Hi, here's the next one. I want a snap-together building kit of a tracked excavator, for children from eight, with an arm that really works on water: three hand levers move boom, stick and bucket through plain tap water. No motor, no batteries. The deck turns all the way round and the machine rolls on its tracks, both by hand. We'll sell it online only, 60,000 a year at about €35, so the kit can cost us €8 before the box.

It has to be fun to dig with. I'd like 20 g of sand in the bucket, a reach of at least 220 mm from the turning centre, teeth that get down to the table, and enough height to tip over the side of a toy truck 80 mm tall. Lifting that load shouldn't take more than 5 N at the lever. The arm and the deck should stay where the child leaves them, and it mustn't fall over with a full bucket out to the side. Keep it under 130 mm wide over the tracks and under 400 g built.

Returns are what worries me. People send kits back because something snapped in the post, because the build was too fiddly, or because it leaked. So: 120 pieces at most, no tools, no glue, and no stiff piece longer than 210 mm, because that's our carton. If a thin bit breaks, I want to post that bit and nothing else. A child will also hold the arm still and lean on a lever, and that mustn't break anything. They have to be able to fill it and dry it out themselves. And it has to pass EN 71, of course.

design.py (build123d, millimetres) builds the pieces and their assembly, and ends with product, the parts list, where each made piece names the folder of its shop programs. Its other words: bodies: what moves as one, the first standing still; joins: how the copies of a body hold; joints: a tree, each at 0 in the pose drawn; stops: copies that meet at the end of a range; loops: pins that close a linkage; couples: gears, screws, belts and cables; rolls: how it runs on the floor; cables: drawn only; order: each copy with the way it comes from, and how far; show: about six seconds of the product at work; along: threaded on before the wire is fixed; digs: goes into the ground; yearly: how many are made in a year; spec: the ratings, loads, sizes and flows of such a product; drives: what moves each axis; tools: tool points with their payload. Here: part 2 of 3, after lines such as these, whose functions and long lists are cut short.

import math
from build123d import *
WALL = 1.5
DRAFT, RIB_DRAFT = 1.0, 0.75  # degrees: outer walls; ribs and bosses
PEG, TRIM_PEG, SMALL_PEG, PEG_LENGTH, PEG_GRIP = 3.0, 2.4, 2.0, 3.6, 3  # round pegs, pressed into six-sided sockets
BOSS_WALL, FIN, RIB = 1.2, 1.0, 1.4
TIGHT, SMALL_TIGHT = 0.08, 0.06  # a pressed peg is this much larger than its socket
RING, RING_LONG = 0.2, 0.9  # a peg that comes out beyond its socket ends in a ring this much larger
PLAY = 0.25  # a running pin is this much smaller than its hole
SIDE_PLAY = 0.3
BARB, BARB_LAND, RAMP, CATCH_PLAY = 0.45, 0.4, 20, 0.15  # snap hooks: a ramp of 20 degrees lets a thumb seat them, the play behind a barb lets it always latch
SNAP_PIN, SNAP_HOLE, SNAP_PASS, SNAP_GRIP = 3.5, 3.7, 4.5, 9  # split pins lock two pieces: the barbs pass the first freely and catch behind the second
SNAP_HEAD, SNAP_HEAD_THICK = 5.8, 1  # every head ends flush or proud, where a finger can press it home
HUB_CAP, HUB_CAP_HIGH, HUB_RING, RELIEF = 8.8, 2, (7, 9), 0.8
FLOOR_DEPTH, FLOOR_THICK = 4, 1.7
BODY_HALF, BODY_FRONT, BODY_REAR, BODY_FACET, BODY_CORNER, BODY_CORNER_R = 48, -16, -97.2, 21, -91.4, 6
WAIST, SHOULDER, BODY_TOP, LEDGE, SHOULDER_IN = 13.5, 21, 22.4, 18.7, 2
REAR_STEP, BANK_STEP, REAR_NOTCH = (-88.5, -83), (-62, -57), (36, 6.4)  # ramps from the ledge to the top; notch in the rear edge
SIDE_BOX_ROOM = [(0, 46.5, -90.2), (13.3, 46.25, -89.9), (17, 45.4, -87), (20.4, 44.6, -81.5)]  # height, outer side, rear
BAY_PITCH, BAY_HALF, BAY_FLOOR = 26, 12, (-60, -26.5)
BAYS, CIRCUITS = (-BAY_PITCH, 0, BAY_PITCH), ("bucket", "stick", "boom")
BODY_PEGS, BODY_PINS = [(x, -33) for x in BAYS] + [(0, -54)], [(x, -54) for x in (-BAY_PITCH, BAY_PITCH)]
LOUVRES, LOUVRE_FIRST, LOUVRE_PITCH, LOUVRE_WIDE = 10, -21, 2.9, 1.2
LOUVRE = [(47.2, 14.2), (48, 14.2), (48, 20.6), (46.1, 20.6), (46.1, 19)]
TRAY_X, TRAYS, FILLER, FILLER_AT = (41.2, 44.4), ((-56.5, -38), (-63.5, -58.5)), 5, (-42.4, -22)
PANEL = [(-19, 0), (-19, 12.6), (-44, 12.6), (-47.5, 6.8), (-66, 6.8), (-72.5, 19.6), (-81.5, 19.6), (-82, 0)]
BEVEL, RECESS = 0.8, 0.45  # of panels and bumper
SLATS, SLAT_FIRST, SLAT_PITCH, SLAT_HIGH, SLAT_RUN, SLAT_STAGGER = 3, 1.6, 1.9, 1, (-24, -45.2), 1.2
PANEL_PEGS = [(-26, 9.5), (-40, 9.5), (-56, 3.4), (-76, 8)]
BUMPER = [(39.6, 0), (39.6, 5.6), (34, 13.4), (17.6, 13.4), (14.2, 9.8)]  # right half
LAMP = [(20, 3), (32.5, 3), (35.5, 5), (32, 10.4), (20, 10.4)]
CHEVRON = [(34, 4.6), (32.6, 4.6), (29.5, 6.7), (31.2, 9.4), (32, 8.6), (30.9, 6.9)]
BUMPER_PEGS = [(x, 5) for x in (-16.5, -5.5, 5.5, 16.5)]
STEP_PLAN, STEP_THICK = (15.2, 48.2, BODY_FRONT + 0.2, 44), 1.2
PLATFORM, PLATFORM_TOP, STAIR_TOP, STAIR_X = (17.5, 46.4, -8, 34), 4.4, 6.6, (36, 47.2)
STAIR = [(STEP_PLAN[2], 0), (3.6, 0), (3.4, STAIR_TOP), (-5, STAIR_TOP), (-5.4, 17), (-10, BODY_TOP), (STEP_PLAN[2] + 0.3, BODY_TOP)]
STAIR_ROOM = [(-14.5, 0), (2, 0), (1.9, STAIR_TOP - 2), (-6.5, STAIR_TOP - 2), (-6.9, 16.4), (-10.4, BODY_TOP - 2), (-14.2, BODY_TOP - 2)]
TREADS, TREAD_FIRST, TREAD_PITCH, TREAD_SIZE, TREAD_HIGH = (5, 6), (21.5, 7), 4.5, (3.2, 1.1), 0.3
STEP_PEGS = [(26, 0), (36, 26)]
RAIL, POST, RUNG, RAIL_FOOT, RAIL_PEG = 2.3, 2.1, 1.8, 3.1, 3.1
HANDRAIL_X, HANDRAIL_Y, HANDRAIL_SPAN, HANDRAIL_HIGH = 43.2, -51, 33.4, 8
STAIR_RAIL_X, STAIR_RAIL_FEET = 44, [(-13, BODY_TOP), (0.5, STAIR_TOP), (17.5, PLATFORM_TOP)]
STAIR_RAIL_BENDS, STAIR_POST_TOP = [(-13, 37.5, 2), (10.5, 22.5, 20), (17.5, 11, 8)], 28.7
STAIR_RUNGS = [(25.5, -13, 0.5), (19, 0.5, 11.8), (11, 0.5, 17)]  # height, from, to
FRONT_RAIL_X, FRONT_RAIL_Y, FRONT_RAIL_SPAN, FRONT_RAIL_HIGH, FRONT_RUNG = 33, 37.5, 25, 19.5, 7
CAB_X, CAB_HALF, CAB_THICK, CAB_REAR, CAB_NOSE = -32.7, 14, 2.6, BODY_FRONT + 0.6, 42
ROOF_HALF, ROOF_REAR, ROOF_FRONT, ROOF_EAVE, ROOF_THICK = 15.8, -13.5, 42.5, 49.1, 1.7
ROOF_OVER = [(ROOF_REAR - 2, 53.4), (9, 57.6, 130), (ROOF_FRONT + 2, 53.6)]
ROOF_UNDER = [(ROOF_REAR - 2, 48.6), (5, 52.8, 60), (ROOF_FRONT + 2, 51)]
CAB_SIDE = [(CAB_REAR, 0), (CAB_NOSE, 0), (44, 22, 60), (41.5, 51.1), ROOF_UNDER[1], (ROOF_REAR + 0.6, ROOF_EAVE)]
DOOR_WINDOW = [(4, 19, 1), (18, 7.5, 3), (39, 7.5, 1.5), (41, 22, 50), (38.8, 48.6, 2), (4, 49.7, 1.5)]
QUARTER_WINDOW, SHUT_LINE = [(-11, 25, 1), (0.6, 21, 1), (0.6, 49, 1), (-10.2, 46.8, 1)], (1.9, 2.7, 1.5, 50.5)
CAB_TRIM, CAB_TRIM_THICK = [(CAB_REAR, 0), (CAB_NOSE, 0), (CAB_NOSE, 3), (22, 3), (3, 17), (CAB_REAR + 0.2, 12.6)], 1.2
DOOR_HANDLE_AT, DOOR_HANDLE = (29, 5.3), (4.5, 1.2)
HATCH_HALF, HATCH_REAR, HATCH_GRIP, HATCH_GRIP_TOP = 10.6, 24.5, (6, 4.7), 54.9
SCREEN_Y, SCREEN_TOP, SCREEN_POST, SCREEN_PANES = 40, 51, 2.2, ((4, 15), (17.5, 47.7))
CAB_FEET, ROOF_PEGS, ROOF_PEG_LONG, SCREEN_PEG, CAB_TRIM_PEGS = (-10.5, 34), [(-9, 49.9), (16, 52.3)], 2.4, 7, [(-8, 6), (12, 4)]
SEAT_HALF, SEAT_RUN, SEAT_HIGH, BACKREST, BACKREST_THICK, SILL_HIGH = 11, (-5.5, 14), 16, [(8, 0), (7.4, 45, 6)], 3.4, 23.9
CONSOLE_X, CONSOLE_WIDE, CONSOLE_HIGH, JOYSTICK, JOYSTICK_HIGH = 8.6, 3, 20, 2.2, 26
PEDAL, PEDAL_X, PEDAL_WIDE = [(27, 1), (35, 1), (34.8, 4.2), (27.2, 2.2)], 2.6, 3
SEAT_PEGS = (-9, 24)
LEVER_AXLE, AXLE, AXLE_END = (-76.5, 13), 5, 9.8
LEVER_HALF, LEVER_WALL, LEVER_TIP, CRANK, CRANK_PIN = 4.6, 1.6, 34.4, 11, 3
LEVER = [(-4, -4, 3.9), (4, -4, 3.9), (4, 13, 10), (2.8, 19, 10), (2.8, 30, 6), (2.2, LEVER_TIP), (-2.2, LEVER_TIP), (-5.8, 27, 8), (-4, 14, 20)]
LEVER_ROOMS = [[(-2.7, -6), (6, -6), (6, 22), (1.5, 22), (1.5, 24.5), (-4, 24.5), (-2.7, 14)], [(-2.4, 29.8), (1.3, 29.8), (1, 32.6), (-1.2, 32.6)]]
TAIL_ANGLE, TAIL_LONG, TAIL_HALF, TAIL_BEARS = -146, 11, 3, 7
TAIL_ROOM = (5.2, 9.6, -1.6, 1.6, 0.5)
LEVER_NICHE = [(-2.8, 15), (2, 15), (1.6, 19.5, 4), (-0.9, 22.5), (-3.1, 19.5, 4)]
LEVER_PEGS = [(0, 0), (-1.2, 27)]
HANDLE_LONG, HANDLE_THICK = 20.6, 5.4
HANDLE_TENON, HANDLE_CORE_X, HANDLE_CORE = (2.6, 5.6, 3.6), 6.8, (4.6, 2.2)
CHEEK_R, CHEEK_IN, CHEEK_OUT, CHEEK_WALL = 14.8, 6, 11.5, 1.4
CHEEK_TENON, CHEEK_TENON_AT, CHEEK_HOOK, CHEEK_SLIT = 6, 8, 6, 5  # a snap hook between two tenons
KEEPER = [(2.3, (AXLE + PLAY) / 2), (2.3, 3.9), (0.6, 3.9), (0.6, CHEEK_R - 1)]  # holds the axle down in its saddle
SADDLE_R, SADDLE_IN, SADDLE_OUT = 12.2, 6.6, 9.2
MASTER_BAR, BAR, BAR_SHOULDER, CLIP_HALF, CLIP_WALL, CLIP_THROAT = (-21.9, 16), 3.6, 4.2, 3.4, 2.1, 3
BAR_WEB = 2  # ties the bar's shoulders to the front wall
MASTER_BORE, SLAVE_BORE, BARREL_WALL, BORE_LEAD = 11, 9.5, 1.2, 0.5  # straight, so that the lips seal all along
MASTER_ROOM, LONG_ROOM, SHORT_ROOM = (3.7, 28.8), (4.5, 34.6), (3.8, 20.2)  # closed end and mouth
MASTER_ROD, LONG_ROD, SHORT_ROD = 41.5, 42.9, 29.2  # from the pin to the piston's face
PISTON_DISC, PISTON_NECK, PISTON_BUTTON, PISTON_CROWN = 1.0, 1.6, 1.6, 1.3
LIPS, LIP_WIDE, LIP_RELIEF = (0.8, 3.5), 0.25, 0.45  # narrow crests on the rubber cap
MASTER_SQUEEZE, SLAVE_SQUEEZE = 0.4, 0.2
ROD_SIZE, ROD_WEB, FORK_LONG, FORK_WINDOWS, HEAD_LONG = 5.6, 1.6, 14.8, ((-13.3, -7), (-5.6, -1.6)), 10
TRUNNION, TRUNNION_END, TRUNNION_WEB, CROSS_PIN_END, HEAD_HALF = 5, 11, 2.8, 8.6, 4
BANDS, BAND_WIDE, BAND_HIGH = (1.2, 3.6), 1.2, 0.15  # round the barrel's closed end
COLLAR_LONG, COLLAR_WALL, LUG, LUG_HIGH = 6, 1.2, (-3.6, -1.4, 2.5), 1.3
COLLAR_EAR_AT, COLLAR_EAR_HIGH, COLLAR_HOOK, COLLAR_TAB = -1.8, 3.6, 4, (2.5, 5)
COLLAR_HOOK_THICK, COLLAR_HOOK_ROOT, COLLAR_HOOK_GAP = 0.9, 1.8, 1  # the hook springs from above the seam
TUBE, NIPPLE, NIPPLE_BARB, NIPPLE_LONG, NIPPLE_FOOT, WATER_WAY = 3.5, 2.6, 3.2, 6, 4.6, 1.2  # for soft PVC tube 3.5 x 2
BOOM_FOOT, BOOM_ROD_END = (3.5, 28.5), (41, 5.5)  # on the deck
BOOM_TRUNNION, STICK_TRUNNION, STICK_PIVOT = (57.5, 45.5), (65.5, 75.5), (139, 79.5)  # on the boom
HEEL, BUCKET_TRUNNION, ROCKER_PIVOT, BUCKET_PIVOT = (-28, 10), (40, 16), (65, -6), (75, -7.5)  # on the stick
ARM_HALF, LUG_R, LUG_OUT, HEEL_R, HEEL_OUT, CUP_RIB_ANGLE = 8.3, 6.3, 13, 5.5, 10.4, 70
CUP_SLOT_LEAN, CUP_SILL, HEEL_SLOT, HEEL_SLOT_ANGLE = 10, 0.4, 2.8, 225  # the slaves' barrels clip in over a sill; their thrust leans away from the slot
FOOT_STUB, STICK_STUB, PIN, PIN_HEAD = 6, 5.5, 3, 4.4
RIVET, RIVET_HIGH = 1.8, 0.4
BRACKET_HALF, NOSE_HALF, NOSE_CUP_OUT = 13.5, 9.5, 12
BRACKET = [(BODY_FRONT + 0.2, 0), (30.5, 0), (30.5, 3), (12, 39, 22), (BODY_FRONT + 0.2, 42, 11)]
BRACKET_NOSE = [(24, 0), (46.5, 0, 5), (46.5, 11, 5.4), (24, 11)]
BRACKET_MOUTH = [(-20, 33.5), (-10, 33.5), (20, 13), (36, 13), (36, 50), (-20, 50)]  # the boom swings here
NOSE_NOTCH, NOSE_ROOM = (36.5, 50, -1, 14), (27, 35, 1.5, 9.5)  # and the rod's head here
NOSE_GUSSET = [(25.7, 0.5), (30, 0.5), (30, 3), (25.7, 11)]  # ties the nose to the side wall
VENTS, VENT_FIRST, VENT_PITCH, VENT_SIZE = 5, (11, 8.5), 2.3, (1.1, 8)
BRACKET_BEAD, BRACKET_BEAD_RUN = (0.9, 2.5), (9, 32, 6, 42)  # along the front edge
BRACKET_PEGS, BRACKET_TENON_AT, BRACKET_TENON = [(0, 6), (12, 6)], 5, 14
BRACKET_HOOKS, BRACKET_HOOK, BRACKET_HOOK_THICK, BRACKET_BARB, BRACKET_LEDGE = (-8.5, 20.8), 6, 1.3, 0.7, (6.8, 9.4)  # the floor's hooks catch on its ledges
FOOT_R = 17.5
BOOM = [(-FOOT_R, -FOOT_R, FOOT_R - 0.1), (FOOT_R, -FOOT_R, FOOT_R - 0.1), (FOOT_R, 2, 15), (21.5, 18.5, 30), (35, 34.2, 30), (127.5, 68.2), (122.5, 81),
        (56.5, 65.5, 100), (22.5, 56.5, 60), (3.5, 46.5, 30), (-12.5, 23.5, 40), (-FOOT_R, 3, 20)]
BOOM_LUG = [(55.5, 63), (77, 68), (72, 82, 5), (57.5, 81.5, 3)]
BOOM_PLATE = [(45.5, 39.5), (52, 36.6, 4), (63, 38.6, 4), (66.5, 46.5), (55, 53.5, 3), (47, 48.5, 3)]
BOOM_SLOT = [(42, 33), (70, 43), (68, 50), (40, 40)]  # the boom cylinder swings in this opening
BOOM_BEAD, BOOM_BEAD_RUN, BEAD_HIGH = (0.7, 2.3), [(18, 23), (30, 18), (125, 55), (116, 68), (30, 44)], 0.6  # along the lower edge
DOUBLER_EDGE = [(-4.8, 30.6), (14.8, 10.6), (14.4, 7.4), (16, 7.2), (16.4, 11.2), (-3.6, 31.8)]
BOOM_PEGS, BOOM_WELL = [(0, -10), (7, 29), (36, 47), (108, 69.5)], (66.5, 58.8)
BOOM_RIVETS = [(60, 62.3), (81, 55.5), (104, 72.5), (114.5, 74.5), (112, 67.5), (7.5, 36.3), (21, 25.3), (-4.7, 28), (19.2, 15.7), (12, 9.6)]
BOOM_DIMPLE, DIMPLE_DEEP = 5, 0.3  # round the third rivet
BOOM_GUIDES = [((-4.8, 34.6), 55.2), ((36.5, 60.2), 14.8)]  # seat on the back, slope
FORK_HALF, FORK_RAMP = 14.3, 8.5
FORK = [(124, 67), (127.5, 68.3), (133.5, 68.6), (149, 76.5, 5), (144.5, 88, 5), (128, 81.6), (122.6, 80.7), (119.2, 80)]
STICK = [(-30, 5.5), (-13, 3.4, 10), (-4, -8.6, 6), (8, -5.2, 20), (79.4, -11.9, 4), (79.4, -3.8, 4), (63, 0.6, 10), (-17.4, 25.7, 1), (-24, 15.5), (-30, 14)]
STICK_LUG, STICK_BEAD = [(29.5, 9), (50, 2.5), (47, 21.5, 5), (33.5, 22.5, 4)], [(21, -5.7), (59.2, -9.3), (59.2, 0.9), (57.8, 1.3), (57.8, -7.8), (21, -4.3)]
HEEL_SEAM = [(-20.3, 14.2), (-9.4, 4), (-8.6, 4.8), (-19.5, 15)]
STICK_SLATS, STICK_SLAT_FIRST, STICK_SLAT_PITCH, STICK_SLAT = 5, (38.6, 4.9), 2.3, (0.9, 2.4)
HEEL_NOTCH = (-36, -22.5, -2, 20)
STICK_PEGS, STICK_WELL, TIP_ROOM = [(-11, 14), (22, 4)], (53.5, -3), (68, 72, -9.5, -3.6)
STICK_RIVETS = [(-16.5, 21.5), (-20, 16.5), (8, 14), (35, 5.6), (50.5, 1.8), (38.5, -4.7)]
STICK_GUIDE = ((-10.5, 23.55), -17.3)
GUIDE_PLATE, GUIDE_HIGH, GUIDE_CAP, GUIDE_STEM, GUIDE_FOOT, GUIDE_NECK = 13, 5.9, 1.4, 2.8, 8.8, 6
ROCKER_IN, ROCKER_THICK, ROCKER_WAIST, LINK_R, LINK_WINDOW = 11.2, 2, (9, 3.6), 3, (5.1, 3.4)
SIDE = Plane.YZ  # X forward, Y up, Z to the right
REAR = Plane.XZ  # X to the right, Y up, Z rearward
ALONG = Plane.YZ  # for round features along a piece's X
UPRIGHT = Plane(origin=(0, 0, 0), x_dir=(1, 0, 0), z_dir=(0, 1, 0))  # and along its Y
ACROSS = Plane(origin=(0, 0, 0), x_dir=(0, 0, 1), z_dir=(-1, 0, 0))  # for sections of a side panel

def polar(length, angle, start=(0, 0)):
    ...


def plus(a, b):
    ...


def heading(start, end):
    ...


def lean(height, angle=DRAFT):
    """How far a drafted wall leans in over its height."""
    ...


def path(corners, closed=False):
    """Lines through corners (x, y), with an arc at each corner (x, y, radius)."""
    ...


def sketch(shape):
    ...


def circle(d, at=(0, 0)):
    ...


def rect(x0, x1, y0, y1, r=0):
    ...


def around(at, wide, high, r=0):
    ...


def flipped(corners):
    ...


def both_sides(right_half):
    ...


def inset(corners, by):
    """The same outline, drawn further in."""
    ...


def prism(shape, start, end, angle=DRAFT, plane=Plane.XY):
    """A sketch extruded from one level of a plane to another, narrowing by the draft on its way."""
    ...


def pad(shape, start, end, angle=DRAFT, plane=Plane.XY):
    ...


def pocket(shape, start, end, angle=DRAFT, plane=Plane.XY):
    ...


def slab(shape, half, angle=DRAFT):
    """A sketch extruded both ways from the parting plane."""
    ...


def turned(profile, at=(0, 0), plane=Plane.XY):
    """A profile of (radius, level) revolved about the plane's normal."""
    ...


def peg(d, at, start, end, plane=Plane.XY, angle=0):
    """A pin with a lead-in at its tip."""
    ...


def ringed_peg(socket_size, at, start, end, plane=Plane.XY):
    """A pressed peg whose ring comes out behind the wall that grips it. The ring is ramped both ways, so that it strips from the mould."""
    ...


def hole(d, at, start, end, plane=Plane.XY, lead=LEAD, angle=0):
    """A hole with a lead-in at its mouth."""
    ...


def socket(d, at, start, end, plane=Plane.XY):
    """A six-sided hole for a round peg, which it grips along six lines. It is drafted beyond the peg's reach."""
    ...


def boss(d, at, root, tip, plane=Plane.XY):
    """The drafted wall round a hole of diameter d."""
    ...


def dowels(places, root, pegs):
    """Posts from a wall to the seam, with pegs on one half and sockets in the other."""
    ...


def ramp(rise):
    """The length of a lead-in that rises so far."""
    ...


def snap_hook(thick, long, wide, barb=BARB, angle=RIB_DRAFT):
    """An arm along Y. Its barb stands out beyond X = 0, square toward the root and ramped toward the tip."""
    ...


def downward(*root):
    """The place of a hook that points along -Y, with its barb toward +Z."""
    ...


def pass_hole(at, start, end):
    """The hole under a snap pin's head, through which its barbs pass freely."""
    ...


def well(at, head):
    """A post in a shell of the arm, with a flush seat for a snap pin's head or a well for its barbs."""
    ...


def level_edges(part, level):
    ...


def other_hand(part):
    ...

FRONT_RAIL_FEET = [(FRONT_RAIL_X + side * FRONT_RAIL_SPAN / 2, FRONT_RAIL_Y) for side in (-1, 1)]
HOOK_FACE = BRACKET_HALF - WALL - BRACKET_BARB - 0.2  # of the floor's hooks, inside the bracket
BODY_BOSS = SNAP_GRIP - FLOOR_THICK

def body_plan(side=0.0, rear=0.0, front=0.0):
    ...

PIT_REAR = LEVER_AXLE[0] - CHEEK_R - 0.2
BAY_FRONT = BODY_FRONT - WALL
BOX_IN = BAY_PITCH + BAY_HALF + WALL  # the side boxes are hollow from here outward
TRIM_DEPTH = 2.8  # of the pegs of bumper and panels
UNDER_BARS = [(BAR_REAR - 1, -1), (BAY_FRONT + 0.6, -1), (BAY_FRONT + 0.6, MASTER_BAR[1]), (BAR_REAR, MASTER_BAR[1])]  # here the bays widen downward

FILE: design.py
def make_engine_body():
    waist, bank, clear = lean(WAIST), BAY_PITCH + BAY_HALF - 1, BODY_TOP + 5
    levels = [(0, body_plan()), (WAIST, body_plan(waist, waist, waist)), (SHOULDER, body_plan(SHOULDER_IN, 1, lean(SHOULDER))),
              (BODY_TOP, body_plan(SHOULDER_IN + 0.8, 1.6, lean(BODY_TOP)))]
    rooms = [(z, [(BOX_IN + lean(z), rear, 0.5), (out, rear, 3), (out, BAY_FRONT - lean(z) - 0.1, 0.5), (BOX_IN + lean(z), BAY_FRONT - lean(z) - 0.1, 0.5)])
             for z, out, rear in SIDE_BOX_ROOM]
    half_bar = [(0, -BAY_HALF - 0.5), (BAR_SHOULDER / 2, -BAY_HALF - 0.5), (BAR_SHOULDER / 2, -CLIP_HALF - 0.3), (BAR / 2, -CLIP_HALF - 0.2)]
    thickest = BAY_FRONT - lean(MASTER_BAR[1], RIB_DRAFT)  # the front wall is drafted both ways from the bars
    front_wall = [(BAY_FRONT + 0.5, 0), (BAY_FRONT, 0), (thickest, MASTER_BAR[1]), (thickest + lean(BODY_TOP - MASTER_BAR[1], RIB_DRAFT), BODY_TOP), (BAY_FRONT + 0.5, BODY_TOP)]
    at_bar = BAY_HALF + lean(MASTER_BAR[1], RIB_DRAFT)
    under_bar = prism(rect(-at_bar, at_bar, BAY_FLOOR[1], BAY_FRONT), MASTER_BAR[1], 0, -RIB_DRAFT) & prism(UNDER_BARS, -BAY_PITCH, BAY_PITCH, 0, SIDE)
    with BuildPart() as body:
        loft([Pos(Z=z) * sketch(plan) for z, plan in levels], ruled=True)
        for (low, high), start, half, r in ((REAR_STEP, BODY_REAR - 1, BODY_HALF + 1, 2), (BANK_STEP, REAR_STEP[0] - WALL, bank, 0)):
            pocket([(start, LEDGE), (low, LEDGE, r), (high, BODY_TOP + 0.1), (high, clear), (start, clear)], -half, half, 0, SIDE)
        pocket(around((0, BODY_REAR), *REAR_NOTCH), LEDGE - 0.5, LEDGE, 0)
        for bay in BAYS:  # each with a floor, and the bar that a master barrel clips on
            pocket(rect(bay - BAY_HALF, bay + BAY_HALF, PIT_REAR, BAY_FRONT), 0, BODY_TOP, -RIB_DRAFT)
            add(Pos(X=bay) * under_bar, mode=Mode.SUBTRACT)
            pad(rect(bay - BAY_HALF - 0.4, bay + BAY_HALF + 0.4, *BAY_FLOOR), 0, WALL, 0)
            pad(front_wall, bay - BAY_HALF - 0.6, bay + BAY_HALF + 0.6, 0, SIDE)
            add(turned(half_bar + [(r, -x) for r, x in half_bar[::-1]], MASTER_BAR, SIDE.offset(bay)))
            for side in (-1, 1):
                web = rect(*sorted((bay + side * (CLIP_HALF + 0.3), bay + side * (BAY_HALF + 0.5))), MASTER_BAR[0], BAY_FRONT + 0.6)
                pad(web, MASTER_BAR[1] - BAR_WEB / 2, MASTER_BAR[1] + BAR_WEB / 2, 0)
        pocket(rect(-BODY_FACET, BODY_FACET, BODY_REAR + WALL, PIT_REAR - WALL), 0, LEDGE - 3)
        for side in (-1, 1):
            loft([Pos(Z=z) * sketch(room if side > 0 else flipped(room)) for z, room in rooms], ruled=True, mode=Mode.SUBTRACT)
            for end in (-1, 1):
                socket(SMALL_PEG, (side * HANDRAIL_X, HANDRAIL_Y + end * HANDRAIL_SPAN / 2), BODY_TOP, SIDE_BOX_ROOM[-1][0] - 0.1)
            for at in PANEL_PEGS:
                socket(TRIM_PEG, at, side * BODY_HALF, side * (BODY_HALF - TRIM_DEPTH - 0.1), SIDE)
            louvre = prism(LOUVRE if side > 0 else flipped(LOUVRE), 0, LOUVRE_WIDE, 0, REAR)
            with Locations([(0, LOUVRE_FIRST - k * LOUVRE_PITCH) for k in range(LOUVRES)]):
                add(louvre, mode=Mode.SUBTRACT)
        for at in BUMPER_PEGS:
            socket(TRIM_PEG, at, -BODY_REAR, -BODY_REAR - TRIM_DEPTH, REAR)
        for tray in TRAYS:
            pocket(rect(*TRAY_X, *tray, 0.6), BODY_TOP, BODY_TOP - 1, 5)
        pad(circle(FILLER, FILLER_AT), BODY_TOP - 0.5, BODY_TOP + RELIEF, 5)
        for at in BODY_PEGS:
            ringed_peg(PEG, at, 0, -PEG_LENGTH)
        for at in BODY_PINS:
            boss(SNAP_PASS, at, WALL - 0.5, BODY_BOSS)
            pass_hole(at, BODY_BOSS, 0)
    return body.part


def make_right_panel():
    """A bevelled plate that lies on the body's wall and shoulder; X forward, Y up, Z outward from that wall."""
    wall, (front, rear) = [(0, 0), (-lean(WAIST), WAIST), (-SHOULDER_IN, SHOULDER)], SLAT_RUN
    with BuildPart() as panel:
        pad(wall + [(z + WALL, y) for z, y in wall[::-1]], -BODY_FRONT, -BODY_CORNER, 0, ACROSS)
        add(prism(PANEL, -3, 3, 0), mode=Mode.INTERSECT)
        outside = panel.faces().filter_by(lambda f: f.normal_at().Z > 0.9)
        chamfer([e for e in outside.edges() if e.center().Y > 0.1 and abs(e.center().Y - WAIST) > 0.01], BEVEL)
        for k in range(SLATS):
            y, end = SLAT_FIRST + k * SLAT_PITCH, rear + k * SLAT_STAGGER
            pocket([(front, y), (front, y + SLAT_HIGH), (end + 0.7, y + SLAT_HIGH), (end, y)], WALL, WALL - RECESS, 10)
        for at in PANEL_PEGS:
            ringed_peg(TRIM_PEG, at, 0, -TRIM_DEPTH)
    return panel.part


def make_left_panel():
    return other_hand(make_right_panel())


def make_bumper():
    def skin(out):
        return prism(inset(body_plan(), -out), 0, WAIST)

    def through(outline):
        return prism(outline, -BODY_CORNER - 5, -BODY_REAR + 5, 0, REAR)

    with BuildPart() as bumper:
        add(skin(WALL) - skin(0))
        add(through(both_sides(BUMPER)), mode=Mode.INTERSECT)
        outside = bumper.faces().filter_by(lambda f: f.normal_at().Y < -0.9)
        chamfer([e for e in outside.edges() if e.center().Z > 0.1 and abs(abs(e.center().X) - BODY_FACET) > 0.5], BEVEL)
        for lamp, chevron in ((LAMP, CHEVRON), (flipped(LAMP), flipped(CHEVRON))):
            add(through(lamp) - through(chevron) - skin(WALL - RECESS), mode=Mode.SUBTRACT)
        for at in BUMPER_PEGS:
            ringed_peg(TRIM_PEG, at, -BODY_REAR, -BODY_REAR - TRIM_DEPTH + 0.1, REAR)
    return bumper.part


def make_front_step():
    def flight(profile, wall):
        return prism(profile, *STAIR_X, 0, SIDE) & prism(rect(STAIR_X[0] + wall, STAIR_X[1] - wall, BODY_FRONT - 4, PLATFORM[3]), 0, BODY_TOP + 1)

    tread = prism(around((0, 0), *TREAD_SIZE, 0.5), PLATFORM_TOP, PLATFORM_TOP + TREAD_HIGH, 0)
    with BuildPart() as step:
        pad(rect(*STEP_PLAN, 1), 0, STEP_THICK, 3)
        pad(rect(*PLATFORM, 1), 0, PLATFORM_TOP, 3)
        add(flight(STAIR, 0))
        pocket(inset(rect(*PLATFORM), WALL), 0, PLATFORM_TOP - WALL - 0.3, 3)
        add(flight(STAIR_ROOM, WALL), mode=Mode.SUBTRACT)
        with Locations(TREAD_FIRST), Locations([Pos(i * TREAD_PITCH, j * TREAD_PITCH) * Rot(Z=45 if (i + j) % 2 else -45) for i in range(TREADS[0]) for j in range(TREADS[1])]):
            add(tread)
        for at in STEP_PEGS:
            pad(circle(PEG + 0.6, at), PLATFORM_TOP - 1, 0)
            ringed_peg(PEG, at, 0, -PEG_LENGTH)
        for y, z in STAIR_RAIL_FEET:
            socket(SMALL_PEG, (STAIR_RAIL_X, y), z, z - PEG_GRIP + 0.5)
        for at in FRONT_RAIL_FEET:
            hole(SMALL_PEG + 0.4, at, STEP_THICK, 0, lead=0)
    return step.part


def bar(corners, d=RAIL):
    line = path(corners)
    sweep(Plane(line @ 0, z_dir=line % 0) * circle(d), line)


def rail_foot(x, y, length=RAIL_PEG):
    add(turned([(0, y), (RAIL_FOOT / 2, y), (RAIL_FOOT / 2, y + 0.6), (RAIL / 2 - 0.2, y + 1.2), (0, y + 1.2)], (x, 0), UPRIGHT))
    ringed_peg(SMALL_PEG, (x, 0), y, y - length, UPRIGHT)


def make_handrail():
    x = HANDRAIL_SPAN / 2
    with BuildPart() as rail:
        bar(both_sides([(x, 0.3), (x, HANDRAIL_HIGH, 2.2)]))
        for foot in (-x, x):
            rail_foot(foot, 0)
    return rail.part


def make_stair_rail():
    top, middle, bottom = [(x, y + 0.3) for x, y in STAIR_RAIL_FEET]
    with BuildPart() as rail:
        bar([top, *STAIR_RAIL_BENDS, bottom])
        bar([middle, (middle[0], STAIR_POST_TOP)], POST)
        for y, start, end in STAIR_RUNGS:
            bar([(start, y), (end, y)], RUNG)
        for foot in STAIR_RAIL_FEET:
            rail_foot(*foot)
    return rail.part


def make_front_rail():
    x = FRONT_RAIL_SPAN / 2
    with BuildPart() as rail:
        bar(both_sides([(x, 0.3), (x, FRONT_RAIL_HIGH, 3)]))
        bar([(-x, FRONT_RUNG), (x, FRONT_RUNG)], POST)
        for foot in (-x, x):
            rail_foot(foot, 0, STEP_THICK + PEG_LENGTH)
    return rail.part


# ---------------------------------------------------------------- cab
CAB_INSIDE = CAB_HALF - CAB_THICK / 2 - 0.15
ABOVE_ROOF = 60


def under(profile, drop=0.0):
    """All that lies under a roof line, across the cab."""
    line = [(c[0], c[1] - drop, *c[2:]) for c in profile]
    return prism(line + [(line[-1][0], 0), (line[0][0], 0)], -2 * ROOF_HALF, 2 * ROOF_HALF, 0, SIDE)


def make_cab_side():
    half = CAB_THICK / 2
    with BuildPart() as side:
        add(slab(CAB_SIDE, half, 2))
        for window in (DOOR_WINDOW, QUARTER_WINDOW):
            add(slab(window, half, -2), mode=Mode.SUBTRACT)
        for face in (-half, half):
            pocket(rect(*SHUT_LINE), face, face * 0.75, 0)
            pad(around(DOOR_HANDLE_AT, *DOOR_HANDLE, 0.5), face, face + math.copysign(RIVET_HIGH, face), 10)
        for x in CAB_FEET:
            ringed_peg(SMALL_PEG, (x, 0), 0.2, -PEG_LENGTH, UPRIGHT)
        for x, y in ROOF_PEGS:
            peg(SMALL_PEG + SMALL_TIGHT, (x, 0), y - 1, y + ROOF_PEG_LONG, UPRIGHT)
        for at in CAB_TRIM_PEGS:
            socket(TRIM_PEG, at, -half, half)
    return side.part


def make_cab_trim():
    with BuildPart() as trim:
        pad(CAB_TRIM, 0, -CAB_TRIM_THICK, 25)
        for at in CAB_TRIM_PEGS:
            ringed_peg(TRIM_PEG, at, 0, CAB_THICK + CATCH_PLAY + RING_LONG)
    return trim.part


def make_windscreen_frame():
    with BuildPart() as frame:
        add(slab(rect(-CAB_INSIDE, CAB_INSIDE, 0, SCREEN_TOP), CAB_THICK / 2, 2))
        for pane in SCREEN_PANES:
            add(slab(rect(-CAB_INSIDE + SCREEN_POST, CAB_INSIDE - SCREEN_POST, *pane, 1.5), CAB_THICK / 2, -2), mode=Mode.SUBTRACT)
        for x in (-SCREEN_PEG, SCREEN_PEG):
            ringed_peg(SMALL_PEG, (x, 0), 0.2, -PEG_LENGTH, UPRIGHT)
            peg(SMALL_PEG + SMALL_TIGHT, (x, 0), SCREEN_TOP - 1, SCREEN_TOP + SMALL_PEG - 0.1, UPRIGHT)
    return frame.part


def hatch_plan(gap=0.0, overrun=0.0):
    return both_sides([(HATCH_HALF + gap, HATCH_REAR - gap, 3), (HATCH_HALF + gap, ROOF_FRONT + overrun)])


def make_cab_roof():
    base, room = ROOF_EAVE - 1, CAB_HALF - SMALL_PEG
    with BuildPart() as roof:
        add(prism(rect(-ROOF_HALF, ROOF_HALF, ROOF_REAR, ROOF_FRONT, 1.2), base, ABOVE_ROOF, 2) & under(ROOF_OVER))
        crown = roof.faces().filter_by(lambda f: f.normal_at().Z > 0.9)
        fillet([e for e in crown.edges() if sum(e.is_same(o) for f in crown for o in f.edges()) == 1], 0.7)
        add(under(ROOF_UNDER), mode=Mode.SUBTRACT)
        add(prism(rect(-room, room, ROOF_REAR + ROOF_THICK, HATCH_REAR - 2, 1), base, ABOVE_ROOF, 2) & under(ROOF_OVER, ROOF_THICK), mode=Mode.SUBTRACT)
        pocket(hatch_plan(0.2, WALL), SCREEN_TOP - 1, ABOVE_ROOF, -DRAFT)
        for x in (-CAB_HALF, CAB_HALF):
            for y, z in ROOF_PEGS:
                socket(SMALL_PEG, (x, y), z - 1, z + ROOF_PEG_LONG + 0.2)
    return roof.part


def make_roof_hatch():
    with BuildPart() as hatch:
        add(prism(hatch_plan(), SCREEN_TOP, ABOVE_ROOF) & under(ROOF_OVER))
        add(prism(rect(-HATCH_HALF + WALL, HATCH_HALF - WALL, HATCH_REAR + WALL, SCREEN_Y - 2.4, 1.5), SCREEN_TOP - 1, ABOVE_ROOF) & under(ROOF_OVER, WALL), mode=Mode.SUBTRACT)
        pad(around((0, ROOF_FRONT - HATCH_GRIP[1] / 4), *HATCH_GRIP, 0.8), SCREEN_TOP, HATCH_GRIP_TOP, 3)
        for x in (-SCREEN_PEG, SCREEN_PEG):
            socket(SMALL_PEG, (x, SCREEN_Y), SCREEN_TOP, SCREEN_TOP + SMALL_PEG + 0.1)
    return hatch.part


def make_seat():
    (rear, front), sill = SEAT_RUN, BODY_FRONT + 1
    with BuildPart() as seat:
        pad(rect(-CAB_INSIDE, CAB_INSIDE, sill, SCREEN_Y - CAB_THICK / 2 - 0.3), 0, WALL)
        pad(rect(-CAB_INSIDE, CAB_INSIDE, sill, sill + WALL + lean(SILL_HIGH)), 0, SILL_HIGH)
        pad(rect(-SEAT_HALF, SEAT_HALF, rear, front, 2), 0, SEAT_HIGH, 2)
        for side in (-1, 1):  # consoles with their joysticks, pedals
            pad(around((side * CONSOLE_X, (rear + front) / 2), CONSOLE_WIDE, front - rear - 4, 1), SEAT_HIGH, CONSOLE_HIGH)
            pad(circle(JOYSTICK, (side * CONSOLE_X, front - 4)), CONSOLE_HIGH, JOYSTICK_HIGH, 2)
            pad(PEDAL, side * PEDAL_X - PEDAL_WIDE / 2, side * PEDAL_X + PEDAL_WIDE / 2, 0, SIDE)
        add(prism(both_sides(BACKREST), 0, -sill, 0, REAR) & prism(rect(-SEAT_HALF, SEAT_HALF, rear + WALL - BACKREST_THICK, rear + WALL), 0, SCREEN_TOP, RIB_DRAFT))
        pocket(inset(rect(-SEAT_HALF, SEAT_HALF, rear, front, 2.5), WALL), 0, SEAT_HIGH - WALL, 2)
        for y in SEAT_PEGS:
            ringed_peg(PEG, (0, y), 0, -PEG_LENGTH)
    return seat.part


# ---------------------------------------------------------------- levers
LEVER_INSIDE = LEVER_HALF - LEVER_WALL


def lever_shell(shell, pegs):
    """Half a lever with its end of the axle and half of the handle's tenon. The two halves close on the pin of the master's rod."""
    thick, wide, long = HANDLE_TENON
    pad(LEVER, 0, LEVER_HALF)
    chamfer(level_edges(shell.part, LEVER_HALF), 0.4)
    pad(Rot(Z=TAIL_ANGLE) * sketch(rect(0, TAIL_LONG, -TAIL_HALF, TAIL_HALF, 0.6)), 0, LEVER_HALF)
    for room in [*LEVER_ROOMS, Rot(Z=TAIL_ANGLE) * sketch(rect(*TAIL_ROOM))]:
        pocket(room, 0, LEVER_INSIDE)
    pocket(LEVER_NICHE, LEVER_HALF, LEVER_HALF - DIMPLE_DEEP, 10)
    pad(rect(-thick / 2, thick / 2, LEVER_TIP - 1, LEVER_TIP + long, 0.5), 0, wide / 2, 0)
    pad(circle(AXLE), 0, LEVER_INSIDE + 0.5, -DRAFT)
    pad(circle(AXLE + 2), LEVER_HALF - 0.5, SADDLE_IN - SIDE_PLAY / 2, 0)
    peg(AXLE, (0, 0), SADDLE_IN - SIDE_PLAY / 2, AXLE_END, angle=RIB_DRAFT)
    hole(CRANK_PIN + PLAY, (0, CRANK), LEVER_INSIDE, LEVER_HALF, lead=0.2)
    hole(TRIM_PEG + 0.2, (0, 0), AXLE_END, LEVER_WALL if pegs else LEVER_HALF, lead=0, angle=DRAFT)
    for at in LEVER_PEGS:
        if pegs:
            peg(TRIM_PEG + SMALL_TIGHT, at, 0, -PEG_GRIP)
        else:
            socket(TRIM_PEG, at, 0, LEVER_INSIDE)


def make_right_lever_shell():
    with BuildPart() as shell:
        lever_shell(shell, pegs=True)
    return shell.part


def make_left_lever_shell():
    with BuildPart() as shell:
        lever_shell(shell, pegs=False)
    return other_hand(shell.part)


def make_lever_handle():
    """Z along the lever, from its tip."""
    thick, wide, long = HANDLE_TENON
    with BuildPart() as handle:
        pad(around((0, HANDLE_THICK / 2), HANDLE_THICK + 0.2, HANDLE_THICK, 2), -HANDLE_LONG / 2, HANDLE_LONG / 2, 0, SIDE)
        fillet([e for f in handle.faces().filter_by(Axis.X) for e in f.edges()], 1.0)
        pocket(around((0, 0), wide - TIGHT, thick - TIGHT, 0.4), 0, long + 0.3, 0)
        for side in (-1, 1):
            pocket(around((side * HANDLE_CORE_X, 0), *HANDLE_CORE, 0.8), 0, long)
    return handle.part


def make_cheek():
    """A hood that stands beside a lever and shuts its axle in; origin on that axle."""
    inside, foot = CHEEK_OUT - CHEEK_WALL, -LEVER_AXLE[1]

    def arch(r, bottom):
        return both_sides([(r, bottom), (r, r, r)])

    with BuildPart() as cheek:
        pad(arch(CHEEK_R, foot), CHEEK_IN, CHEEK_OUT, RIB_DRAFT)
        fillet([e for e in level_edges(cheek.part, CHEEK_OUT) if e.center().Y > foot + 1], 0.6)
        pocket(arch(CHEEK_R - CHEEK_WALL, foot - 1), CHEEK_IN, inside, RIB_DRAFT)
        pad(both_sides(KEEPER), inside, SADDLE_IN + 0.3, 0)
        for side in (-1, 1):
            add(Pos(X=side * CHEEK_TENON_AT) * prism(both_sides([(CHEEK_TENON / 2, foot - PEG_LENGTH, 0.6), (CHEEK_TENON / 2, foot + 0.5)]), inside, CHEEK_OUT, 0))
            pocket(rect(*sorted((side * CHEEK_HOOK / 2, side * (CHEEK_TENON_AT - CHEEK_TENON / 2))), foot - 1, foot + CHEEK_SLIT, 0.9), inside, CHEEK_OUT, 0)
        add(downward(0, foot + 0.5, CHEEK_OUT) * snap_hook(CHEEK_WALL, FLOOR_THICK + CATCH_PLAY + 0.5, CHEEK_HOOK, angle=0))
    return cheek.part


# ---------------------------------------------------------------- cylinders
PISTON = PISTON_DISC + PISTON_NECK + PISTON_BUTTON + PISTON_CROWN
END_NIPPLE_ROOT = -TRUNNION / 2 - 1
END_NIPPLE_TIP = END_NIPPLE_ROOT - NIPPLE_LONG


def nipple(base, root, tip):
    """The profile of a spout with two barbs on its foot, which the tube is pushed over."""
    barbs = [(r, root + (tip - root) * k / 3) for k in (1, 2) for r in (NIPPLE / 2, NIPPLE_BARB / 2)]
    return [(0, base), (NIPPLE_FOOT / 2, base), (NIPPLE_FOOT / 2, root), (NIPPLE_BARB / 2, root), *barbs, (NIPPLE / 2 - 0.1, tip), (0, tip)]


def barrel(bore, room):
    """A tube with one closed end, and two lugs at its mouth for the collar."""
    (closed, mouth), r = room, bore / 2 + BARREL_WALL
    add(turned([(0, closed - BARREL_WALL - lean(r)), (r, closed - BARREL_WALL, BARREL_WALL), (r, mouth - lean(r)), (0, mouth)], plane=ALONG))
    add(prism(rect(mouth + LUG[0], mouth + LUG[1], -bore, bore), -LUG[2], LUG[2], 0) & prism(circle(2 * (r + LUG_HIGH)), 0, mouth, 0, ALONG))
    for x in BANDS:
        pad(circle(2 * (r + BAND_HIGH)), closed + x, closed + x + BAND_WIDE, 0, ALONG)


def side_nipple_at(bore, room):
    """Where the upright nipple stands along the barrel, and the height of its tip."""
    return room[0] + WATER_WAY / 2 + 0.1, bore / 2 + BARREL_WALL + WALL + NIPPLE_LONG


def side_nipple(bore, room):
    x, tip = side_nipple_at(bore, room)
    add(turned(nipple(0, tip - NIPPLE_LONG, tip), (x, 0), UPRIGHT))
    hole(WATER_WAY, (x, 0), tip, bore / 2 - 1, UPRIGHT, lead=0)


def trunnions(room):
    for end in (-TRUNNION_END, TRUNNION_END):
        peg(TRUNNION, (0, 0), 0, end, angle=RIB_DRAFT)
    add(slab(rect(0, room[0] + 1, -TRUNNION_WEB / 2, TRUNNION_WEB / 2), ARM_HALF - WALL - SIDE_PLAY, RIB_DRAFT))


def bored(bore, room):
    """The bore, with a long lead-in that eases the lips in."""
    (closed, mouth), r = room, bore / 2
    add(turned([(0, mouth), (r + BORE_LEAD, mouth), (r, mouth - PISTON_DISC), (r, closed), (0, closed)], plane=ALONG), mode=Mode.SUBTRACT)


def make_master_barrel():
    with BuildPart() as master:
        barrel(MASTER_BORE, MASTER_ROOM)
        add(slab(circle(BAR + 2 * CLIP_WALL), CLIP_HALF, RIB_DRAFT))  # clip on the body's bar
        side_nipple(MASTER_BORE, MASTER_ROOM)
        throat = both_sides([(CLIP_THROAT / 2 + 0.7, -BAR / 2 - CLIP_WALL - 0.1), (CLIP_THROAT / 2, -BAR / 2 - 0.1), (CLIP_THROAT / 2, 0)])
        for opening in (circle(BAR + PLAY), throat):
            add(slab(opening, CLIP_HALF, -RIB_DRAFT), mode=Mode.SUBTRACT)
        bored(MASTER_BORE, MASTER_ROOM)
    return master.part


def make_boom_cylinder_barrel():
    with BuildPart() as slave:
        barrel(SLAVE_BORE, LONG_ROOM)
        trunnions(LONG_ROOM)
        side_nipple(SLAVE_BORE, LONG_ROOM)
        bored(SLAVE_BORE, LONG_ROOM)
    return slave.part


def end_fed_barrel(room):
    with BuildPart() as slave:
        barrel(SLAVE_BORE, room)
        trunnions(room)
        add(turned(nipple(room[0] - 1, END_NIPPLE_ROOT, END_NIPPLE_TIP), plane=ALONG))
        bored(SLAVE_BORE, room)
        hole(WATER_WAY, (0, 0), END_NIPPLE_TIP, room[0] + 1, ALONG, lead=0)
    return slave.part


def make_stick_cylinder_barrel():
    return end_fed_barrel(LONG_ROOM)


def make_bucket_cylinder_barrel():
    return end_fed_barrel(SHORT_ROOM)


def cross(size, web):
    quarter = [(size / 2, web / 2), (web / 2, web / 2), (web / 2, size / 2)]
    return both_sides([(x, -y) for x, y in quarter[::-1]] + quarter)


def collar_radii(bore):
    """Inside and outside of the ring, and the face of the hook."""
    inner = bore / 2 + BARREL_WALL + 0.1
    return inner, inner + COLLAR_WALL, inner + COLLAR_WALL + COLLAR_HOOK_GAP + COLLAR_HOOK_THICK


def collar_half(bore):
    """Half of the collar that guides the rod and stops the piston; X from the barrel's mouth. The hook of each half snaps through the eye of the other."""
    inner, outer, face = collar_radii(bore)
    rear, front, long = COLLAR_EAR_AT - COLLAR_HOOK / 2, COLLAR_EAR_AT + COLLAR_HOOK / 2, COLLAR_HOOK_ROOT + COLLAR_EAR_HIGH + CATCH_PLAY
    tab = prism(circle(2 * outer - 0.1), -COLLAR_LONG + 1, -COLLAR_LONG - COLLAR_TAB[0], 0, ALONG)
    ring = turned([(0, -COLLAR_LONG), (outer, -COLLAR_LONG + 0.1), (outer, WALL, 0.5), (0, WALL + 0.1)], plane=ALONG)
    eye = rect(rear - 0.1, front + 0.1, inner - 1.5, face + 0.05)
    with BuildPart() as collar:
        pad(rect(rear - COLLAR_WALL, front + COLLAR_WALL, inner - 1, face + COLLAR_WALL, 1), 0, COLLAR_EAR_HIGH, DRAFT, UPRIGHT)
        pocket(eye, 0, COLLAR_EAR_HIGH, -RIB_DRAFT, UPRIGHT)
        add(split(ring, bisect_by=UPRIGHT, mode=Mode.PRIVATE))
        add(tab & prism(rect(-2 * COLLAR_LONG, 0, -COLLAR_TAB[1] / 2, COLLAR_TAB[1] / 2), 0, outer, 0, UPRIGHT))
        pad(rect(rear, front, lean(long, RIB_DRAFT) - face, 1 - inner), COLLAR_HOOK_ROOT, COLLAR_EAR_HIGH, DRAFT, UPRIGHT)
        add(downward(COLLAR_EAR_AT, COLLAR_HOOK_ROOT, face) * snap_hook(COLLAR_HOOK_THICK, long, COLLAR_HOOK))
        pocket(circle(2 * inner), -2 * COLLAR_LONG, 0.05, 0, ALONG)
        pocket(cross(ROD_SIZE + PLAY, ROD_WEB + PLAY), 0, WALL + 1, 0, ALONG)
        pocket(inset(rect(LUG[0], LUG[1], -LUG[2], LUG[2]), -0.15), 0, outer + 1, 0, UPRIGHT)  # window for the barrel's lug
    return collar.part


def make_master_collar():
    return collar_half(MASTER_BORE)


def make_slave_collar():
    return collar_half(SLAVE_BORE)


def button_profile(bore, face):
    """The button that locks the rubber cap to the rod, from the cap's back to the button's face."""
    neck, button, front = bore / 2 - 2.3, bore / 2 - 1.7, face + PISTON_CROWN
    return [(neck, front + PISTON_BUTTON + PISTON_NECK), (neck, front + PISTON_BUTTON), (button, front + PISTON_BUTTON), (button, front + 0.5), (button - 0.5, front), (0, front)]


def piston_cap(bore, squeeze):
    """A rubber cap with two sealing lips, one for push and one for suction; X from its face."""
    lip, waist, (first, second) = bore / 2 + squeeze, bore / 2 - LIP_RELIEF, LIPS
    outside = [(0, 0), (waist - 0.2, 0), (lip, first), (lip, first + LIP_WIDE), (waist, first + LIP_WIDE + 0.5),
               (waist, second - 0.5), (lip, second), (lip, second + LIP_WIDE), (waist, PISTON - PISTON_DISC)]
    with BuildPart() as cap:
        add(turned(outside + button_profile(bore, 0), plane=ALONG))
    return cap.part


def make_master_seal():
    return piston_cap(MASTER_BORE, MASTER_SQUEEZE)


def make_slave_seal():
    return piston_cap(SLAVE_BORE, SLAVE_SQUEEZE)


def piston_rod(bore, length, head):
    """Piston and cross-shaped stem; X from the pin at the rod's head."""
    back, r = -length + PISTON, bore / 2 - 0.2
    add(turned([(0, back), (r, back), (r, back - PISTON_DISC), *button_profile(bore, -length)], plane=ALONG))
    pad(cross(ROD_SIZE, ROD_WEB), back, -head, 0, ALONG)


def make_master_piston():
    half, nose = ROD_SIZE / 2, CRANK_PIN / 2 + 0.6
    with BuildPart() as rod:
        piston_rod(MASTER_BORE, MASTER_ROD, FORK_LONG - 1)
        pad([(-FORK_LONG, -half), (nose + 0.1, -nose, nose), (nose + 0.1, nose, nose), (-FORK_LONG, half)], -half, half, 0)
        for window in FORK_WINDOWS:
            pocket(rect(*window, -half + WALL, half - WALL, 1), -half, half, 0, UPRIGHT)
        for end in (-1, 1):
            peg(CRANK_PIN, (0, 0), 0, end * (LEVER_HALF - 0.1))
    return rod.part


def make_slave_piston():
    with BuildPart() as rod:
        piston_rod(SLAVE_BORE, LONG_ROD, HEAD_LONG - 1)
        pad([(-HEAD_LONG, -LINK_R), (LINK_R, -LINK_R, LINK_R), (LINK_R, LINK_R, LINK_R), (-HEAD_LONG, LINK_R)], -HEAD_HALF, HEAD_HALF, 0)
        pocket(rect(-HEAD_LONG + WALL, LINK_R, -HEAD_HALF + WALL, HEAD_HALF - WALL), -LINK_R, LINK_R, 0, UPRIGHT)
        for end in (-CROSS_PIN_END, CROSS_PIN_END):
            peg(TRUNNION, (0, 0), 0, end)
    return rod.part

def make_bucket_piston():
    with BuildPart() as rod:
        piston_rod(SLAVE_BORE, SHORT_ROD, LINK_R - 1)
        pad(circle(2 * LINK_R), -ROD_SIZE / 2, ROD_SIZE / 2, 0)
        hole(PIN + PLAY, (0, 0), ROD_SIZE / 2, -ROD_SIZE / 2, lead=0.2)
    return rod.part


# ---------------------------------------------------------------- arm
ARM_INSIDE = ARM_HALF - WALL
ARM_CLEAR = ARM_HALF + SIDE_PLAY  # the inner faces of what straddles boom or stick
HEEL_IN = HEAD_HALF + SIDE_PLAY
BRACKET_INSIDE = BRACKET_HALF - WALL
HEAD_SEAT = ARM_HALF - SNAP_HEAD_THICK
WELL_FLOOR = SNAP_GRIP - HEAD_SEAT


def bearing_cup(at, r, rim, out, pin_end):
    """A round boss with a blind seat for a trunnion."""
    add(turned([(0, rim), (r, rim), (r - lean(out - rim), out, 0.7), (0, out)], at))
    if r >= LUG_R:
        hole(TRUNNION - 1, at, rim, pin_end + 0.7, lead=0, angle=RIB_DRAFT)  # room for the gate mark on the trunnion's end
    hole(TRUNNION + PLAY + 0.05, at, rim, pin_end + SIDE_PLAY / 2, lead=0.2, angle=RIB_DRAFT)
    add(Pos(*at) * Rot(Z=CUP_RIB_ANGLE) * prism(around((0, 0), 2 * r - 2, BOSS_WALL), out - 0.3, out + RIVET_HIGH, 10))


def cup_slot(at, toward):
    """Opens a cup to one side, so that a barrel whose rod points to that place clips in and out. The lugs spread as its trunnions ride over the sills."""
    r, sill, floor = (TRUNNION + PLAY) / 2, TRUNNION_END - CUP_SILL, TRUNNION_END + SIDE_PLAY / 2
    out = Pos(*at) * Rot(Z=heading(at, toward) + 90 - CUP_SLOT_LEAN)
    section = [(0, ARM_INSIDE - 0.5), (2 * LUG_R, ARM_INSIDE - 0.5), (2 * LUG_R, floor), (r + BARB_LAND + ramp(floor - sill), floor), (r + BARB_LAND, sill), (r, sill), (r - ramp(floor - sill), floor), (0, floor)]
    add(out * (prism(section, -LUG_R, LUG_R, 0, REAR) & prism(rect(0, 2 * LUG_R, -r - 0.1, r + 0.1), ARM_INSIDE - 0.5, LUG_OUT, RIB_DRAFT)), mode=Mode.SUBTRACT)


def stub_axle(d, end):
    peg(d, (0, 0), ARM_HALF - 0.1, end, angle=RIB_DRAFT)
    hole(d - 2.5, (0, 0), end, ARM_HALF - 0.1, lead=0, angle=DRAFT)


def guide_notch(at, slope):
    add(Pos(*at) * Rot(Z=slope) * prism(rect(-GUIDE_NECK / 2 - 0.1, GUIDE_NECK / 2 + 0.1, -2 * WALL, 1), 0, GUIDE_STEM / 2 + 0.05, 0), mode=Mode.SUBTRACT)


def rivets(places):
    head = turned([(0, ARM_HALF - 0.4), (RIVET / 2, ARM_HALF - 0.4), (RIVET / 2 - 0.1, ARM_HALF + RIVET_HIGH, 0.35), (0, ARM_HALF + RIVET_HIGH)])
    with Locations(places):
        add(head)


def bracket_shell(pegs):
    vent = prism(around(VENT_FIRST, *VENT_SIZE), BRACKET_HALF - 0.2, BRACKET_HALF + RIVET_HIGH, 10)
    (low, high), lip = BRACKET_LEDGE, HOOK_FACE + 0.1
    ledge = [(low, BRACKET_INSIDE + 0.1), (high, BRACKET_INSIDE + 0.1), (high, lip), (high - 1, lip), (low, BRACKET_INSIDE - 0.2)]  # ramped below
    tenon = prism(both_sides([(BRACKET_TENON / 2, -PEG_LENGTH, 0.6), (BRACKET_TENON / 2, 1)]), BRACKET_INSIDE, BRACKET_HALF, 0)
    outer, inner = (inset([BRACKET[0], *BRACKET[2:]], by) for by in BRACKET_BEAD)
    bead = prism(outer, BRACKET_HALF - 0.1, BRACKET_HALF + BEAD_HIGH, 0) - prism(inner, BRACKET_INSIDE, 2 * BRACKET_HALF, 0)
    with BuildPart() as shell:
        pad(BRACKET, 0, BRACKET_HALF, RIB_DRAFT)
        fillet([e for e in level_edges(shell.part, BRACKET_HALF) if e.center().Y > 1], 0.7)
        pad(BRACKET_NOSE, 0, NOSE_HALF, RIB_DRAFT)
        pocket(inset(BRACKET, WALL), 0, BRACKET_INSIDE, RIB_DRAFT)
        pocket(rect(*NOSE_ROOM), 0, NOSE_HALF - WALL, RIB_DRAFT)
        pad(NOSE_GUSSET, BRACKET_INSIDE + 0.5, NOSE_HALF - WALL, RIB_DRAFT)
        pocket(BRACKET_MOUTH, 0, ARM_CLEAR, RIB_DRAFT)
        pocket(circle(2 * (FOOT_R + SIDE_PLAY), BOOM_FOOT), 0, ARM_CLEAR, RIB_DRAFT)
        pocket(rect(*NOSE_NOTCH), 0, HEEL_IN, RIB_DRAFT)
        bearing_cup(BOOM_ROD_END, HEEL_R, HEEL_IN, NOSE_CUP_OUT, NOSE_CUP_OUT - 1.8)
        boss(FOOT_STUB + PLAY, BOOM_FOOT, BRACKET_INSIDE + 0.5, ARM_CLEAR)
        hole(FOOT_STUB + PLAY, BOOM_FOOT, ARM_CLEAR, BRACKET_HALF, angle=RIB_DRAFT)
        dowels(BRACKET_PEGS, BRACKET_INSIDE + 0.5, pegs)
        with Locations([(k * VENT_PITCH, 0) for k in range(VENTS)]):
            add(vent)
        add(bead & prism(rect(*BRACKET_BEAD_RUN), 0, 2 * BRACKET_HALF, 0))
        add(Pos(X=BRACKET_TENON_AT) * tenon)
        for x in BRACKET_HOOKS:  # an opening and a ledge for each hook of the floor
            ends = (x - BRACKET_HOOK / 2 - 0.4, x + BRACKET_HOOK / 2 + 0.4)
            pocket(rect(*ends, -1, WALL + 1), 0, BRACKET_INSIDE, RIB_DRAFT)
            pad(ledge, *ends, 0, ALONG)
    return shell.part


def make_right_bracket():
    return bracket_shell(pegs=False)


def make_left_bracket():
    return other_hand(bracket_shell(pegs=True))


def beyond_neck(gap):
    """The area in front of the boom's end wall."""
    (x0, y0), (x1, y1), far = BOOM[5], BOOM[6], STICK_PIVOT[0] + 30
    dx, dy = x1 - x0, y1 - y0
    return [(x0 - dx + gap, y0 - dy), (far, y0 - dy), (far, y1 + dy), (x1 + dx + gap, y1 + dy)]


def fork_ramp(drop):
    """All under the slope on which the boom widens to its fork."""
    start, end = FORK[0], FORK[-1]
    along = Plane((*start, 0), x_dir=(end[1] - start[1], start[0] - end[0], 0), z_dir=(start[0] - end[0], start[1] - end[1], 0))
    low, high = ARM_HALF - drop * 1.2, FORK_HALF - drop
    return prism([(-1, 0), (40, 0), (40, high), (FORK_RAMP + drop * 0.3, high), (0, low), (-1, low - 0.7)], -30, 10, 0, along)


def boom_shell(pegs):
    bead = prism(inset(BOOM, BOOM_BEAD[0]), ARM_HALF - 0.1, ARM_HALF + BEAD_HIGH, 0) - prism(inset(BOOM, BOOM_BEAD[1]), ARM_INSIDE, FORK_HALF, 0)
    with BuildPart() as shell:
        pad(BOOM, 0, ARM_HALF, RIB_DRAFT)
        fillet(level_edges(shell.part, ARM_HALF), 0.6)
        add((prism(FORK, ARM_HALF - 1, FORK_HALF + 1, RIB_DRAFT) & fork_ramp(0)) - prism(beyond_neck(-0.05), 0, ARM_CLEAR, 0))
        add(bead & prism(BOOM_BEAD_RUN, 0, FORK_HALF, 0))
        pad(DOUBLER_EDGE, ARM_HALF - 0.1, ARM_HALF + BEAD_HIGH, 20)
        pocket(inset(BOOM, WALL), 0, ARM_INSIDE, RIB_DRAFT)
        add(prism(inset(FORK, WALL), ARM_CLEAR, FORK_HALF, RIB_DRAFT) & fork_ramp(WALL) & prism(beyond_neck(2), 0, FORK_HALF, 0), mode=Mode.SUBTRACT)
        boss(STICK_STUB + PLAY, STICK_PIVOT, FORK_HALF - 1, ARM_CLEAR)
        add(Pos(*STICK_PIVOT) * Rot(Z=heading(FORK[5], FORK[4])) * prism(rect(-STICK_STUB / 2, STICK_STUB / 2, 0, 5), FORK_HALF - 1, ARM_CLEAR, RIB_DRAFT))  # ties it to the rim
        hole(STICK_STUB + PLAY, STICK_PIVOT, ARM_CLEAR, FORK_HALF, angle=RIB_DRAFT)
        pocket(BOOM_SLOT, 0, ARM_INSIDE, RIB_DRAFT)
        pad(BOOM_LUG, ARM_INSIDE, ARM_HALF + 0.2, 3)
        pad(BOOM_PLATE, ARM_INSIDE, ARM_HALF + 2 * BEAD_HIGH, 3)
        for at in (BOOM_TRUNNION, STICK_TRUNNION):
            bearing_cup(at, LUG_R, ARM_INSIDE, LUG_OUT, TRUNNION_END)
        cup_slot(STICK_TRUNNION, plus(STICK_PIVOT, HEEL))
        cup_slot(BOOM_TRUNNION, plus(BOOM_ROD_END, (-BOOM_FOOT[0], -BOOM_FOOT[1])))  # this one opens at the boom's underside
        stub_axle(FOOT_STUB, BRACKET_HALF - 0.8)
        dowels(BOOM_PEGS, ARM_INSIDE + 0.3, pegs)
        well(BOOM_WELL, head=pegs)
        for seat in BOOM_GUIDES:
            guide_notch(*seat)
        pocket(circle(BOOM_DIMPLE, BOOM_RIVETS[2]), ARM_HALF, ARM_HALF - DIMPLE_DEEP, 20)
        rivets(BOOM_RIVETS)
    return shell.part


def make_right_boom_shell():
    return boom_shell(pegs=False)


def make_left_boom_shell():
    return other_hand(boom_shell(pegs=True))


def stick_shell(pegs):
    between_ends = prism(rect(HEEL_NOTCH[1] + WALL, ROCKER_PIVOT[0] - LINK_R, -30, 30), 0, ARM_HALF, RIB_DRAFT)
    slat = Rot(Z=STICK_GUIDE[1]) * prism(around((0, 0), *STICK_SLAT), ARM_HALF - 0.1, ARM_HALF + BEAD_HIGH, 10)
    with BuildPart() as shell:
        pad(STICK, 0, ARM_HALF, RIB_DRAFT)
        chamfer(level_edges(shell.part, ARM_HALF), 0.5)
        add(prism(inset(STICK, WALL), 0, ARM_INSIDE, RIB_DRAFT) & between_ends, mode=Mode.SUBTRACT)
        pocket(rect(*TIP_ROOM, 0.8), 0, ARM_INSIDE, RIB_DRAFT)
        pad(STICK_BEAD, ARM_HALF - 0.1, ARM_HALF + BEAD_HIGH, 10)
        pad(STICK_LUG, ARM_INSIDE, ARM_HALF + 0.2, 3)
        bearing_cup(BUCKET_TRUNNION, LUG_R, ARM_INSIDE, LUG_OUT, TRUNNION_END)
        cup_slot(BUCKET_TRUNNION, ROCKER_TOP)
        pocket(rect(*HEEL_NOTCH), 0, HEEL_IN, RIB_DRAFT)
        bearing_cup(HEEL, HEEL_R, HEEL_IN, HEEL_OUT, CROSS_PIN_END)
        pocket(Pos(*HEEL) * Rot(Z=HEEL_SLOT_ANGLE) * sketch(rect(0, 2 * HEEL_R, -HEEL_SLOT / 2, HEEL_SLOT / 2)), HEEL_IN, ARM_INSIDE + 1, RIB_DRAFT)
        pocket(HEEL_SEAM, ARM_HALF, ARM_HALF - DIMPLE_DEEP, 20)
        with Locations([polar(k * STICK_SLAT_PITCH, STICK_GUIDE[1], STICK_SLAT_FIRST) for k in range(STICK_SLATS)]):
            add(slat)
        pad(circle(2 * LINK_R + 0.4, ROCKER_PIVOT), ARM_HALF - 0.5, ROCKER_IN - SIDE_PLAY / 2, 0)
        for at, deep in ((ROCKER_PIVOT, ROCKER_IN), (BUCKET_PIVOT, ARM_HALF)):
            hole(PIN + PLAY + 2 * lean(deep, RIB_DRAFT), at, 0, deep, lead=0, angle=RIB_DRAFT)
        stub_axle(STICK_STUB, FORK_HALF - 1.2)
        dowels(STICK_PEGS, ARM_INSIDE + 0.3, pegs)
        well(STICK_WELL, head=pegs)
        guide_notch(*STICK_GUIDE)
        rivets(STICK_RIVETS)
    return shell.part


def make_right_stick_shell():
    return stick_shell(pegs=False)


def make_left_stick_shell():
    return other_hand(stick_shell(pegs=True))


def make_tube_guide():
    """A cap on a stem whose foot is shut in between two shells; X along the tubes, Y up from the link's back."""
    top, neck, foot, half = GUIDE_HIGH - GUIDE_CAP, GUIDE_NECK / 2, GUIDE_FOOT / 2, GUIDE_PLATE / 2
    stem = both_sides([(foot, -2 * WALL), (foot, -WALL - PLAY), (neck, -WALL - PLAY), (neck, 0.1), (foot, 0.1), (foot, top + 0.3)])
    with BuildPart() as guide:
        pad(stem, -GUIDE_STEM / 2, GUIDE_STEM / 2, 0)
        pocket(rect(-foot / 2 + 0.5, foot / 2 - 0.5, GUIDE_CAP, top - 0.6, 0.5), -GUIDE_STEM, GUIDE_STEM, 0)
        add(slab(rect(-half - 0.1, half + 0.1, top, GUIDE_HIGH), half + 0.1) & prism(both_sides([(half, -half, 2), (half + 0.15, 0), (half, half, 2)]), 0, GUIDE_PLATE, 0, UPRIGHT))
    return guide.part
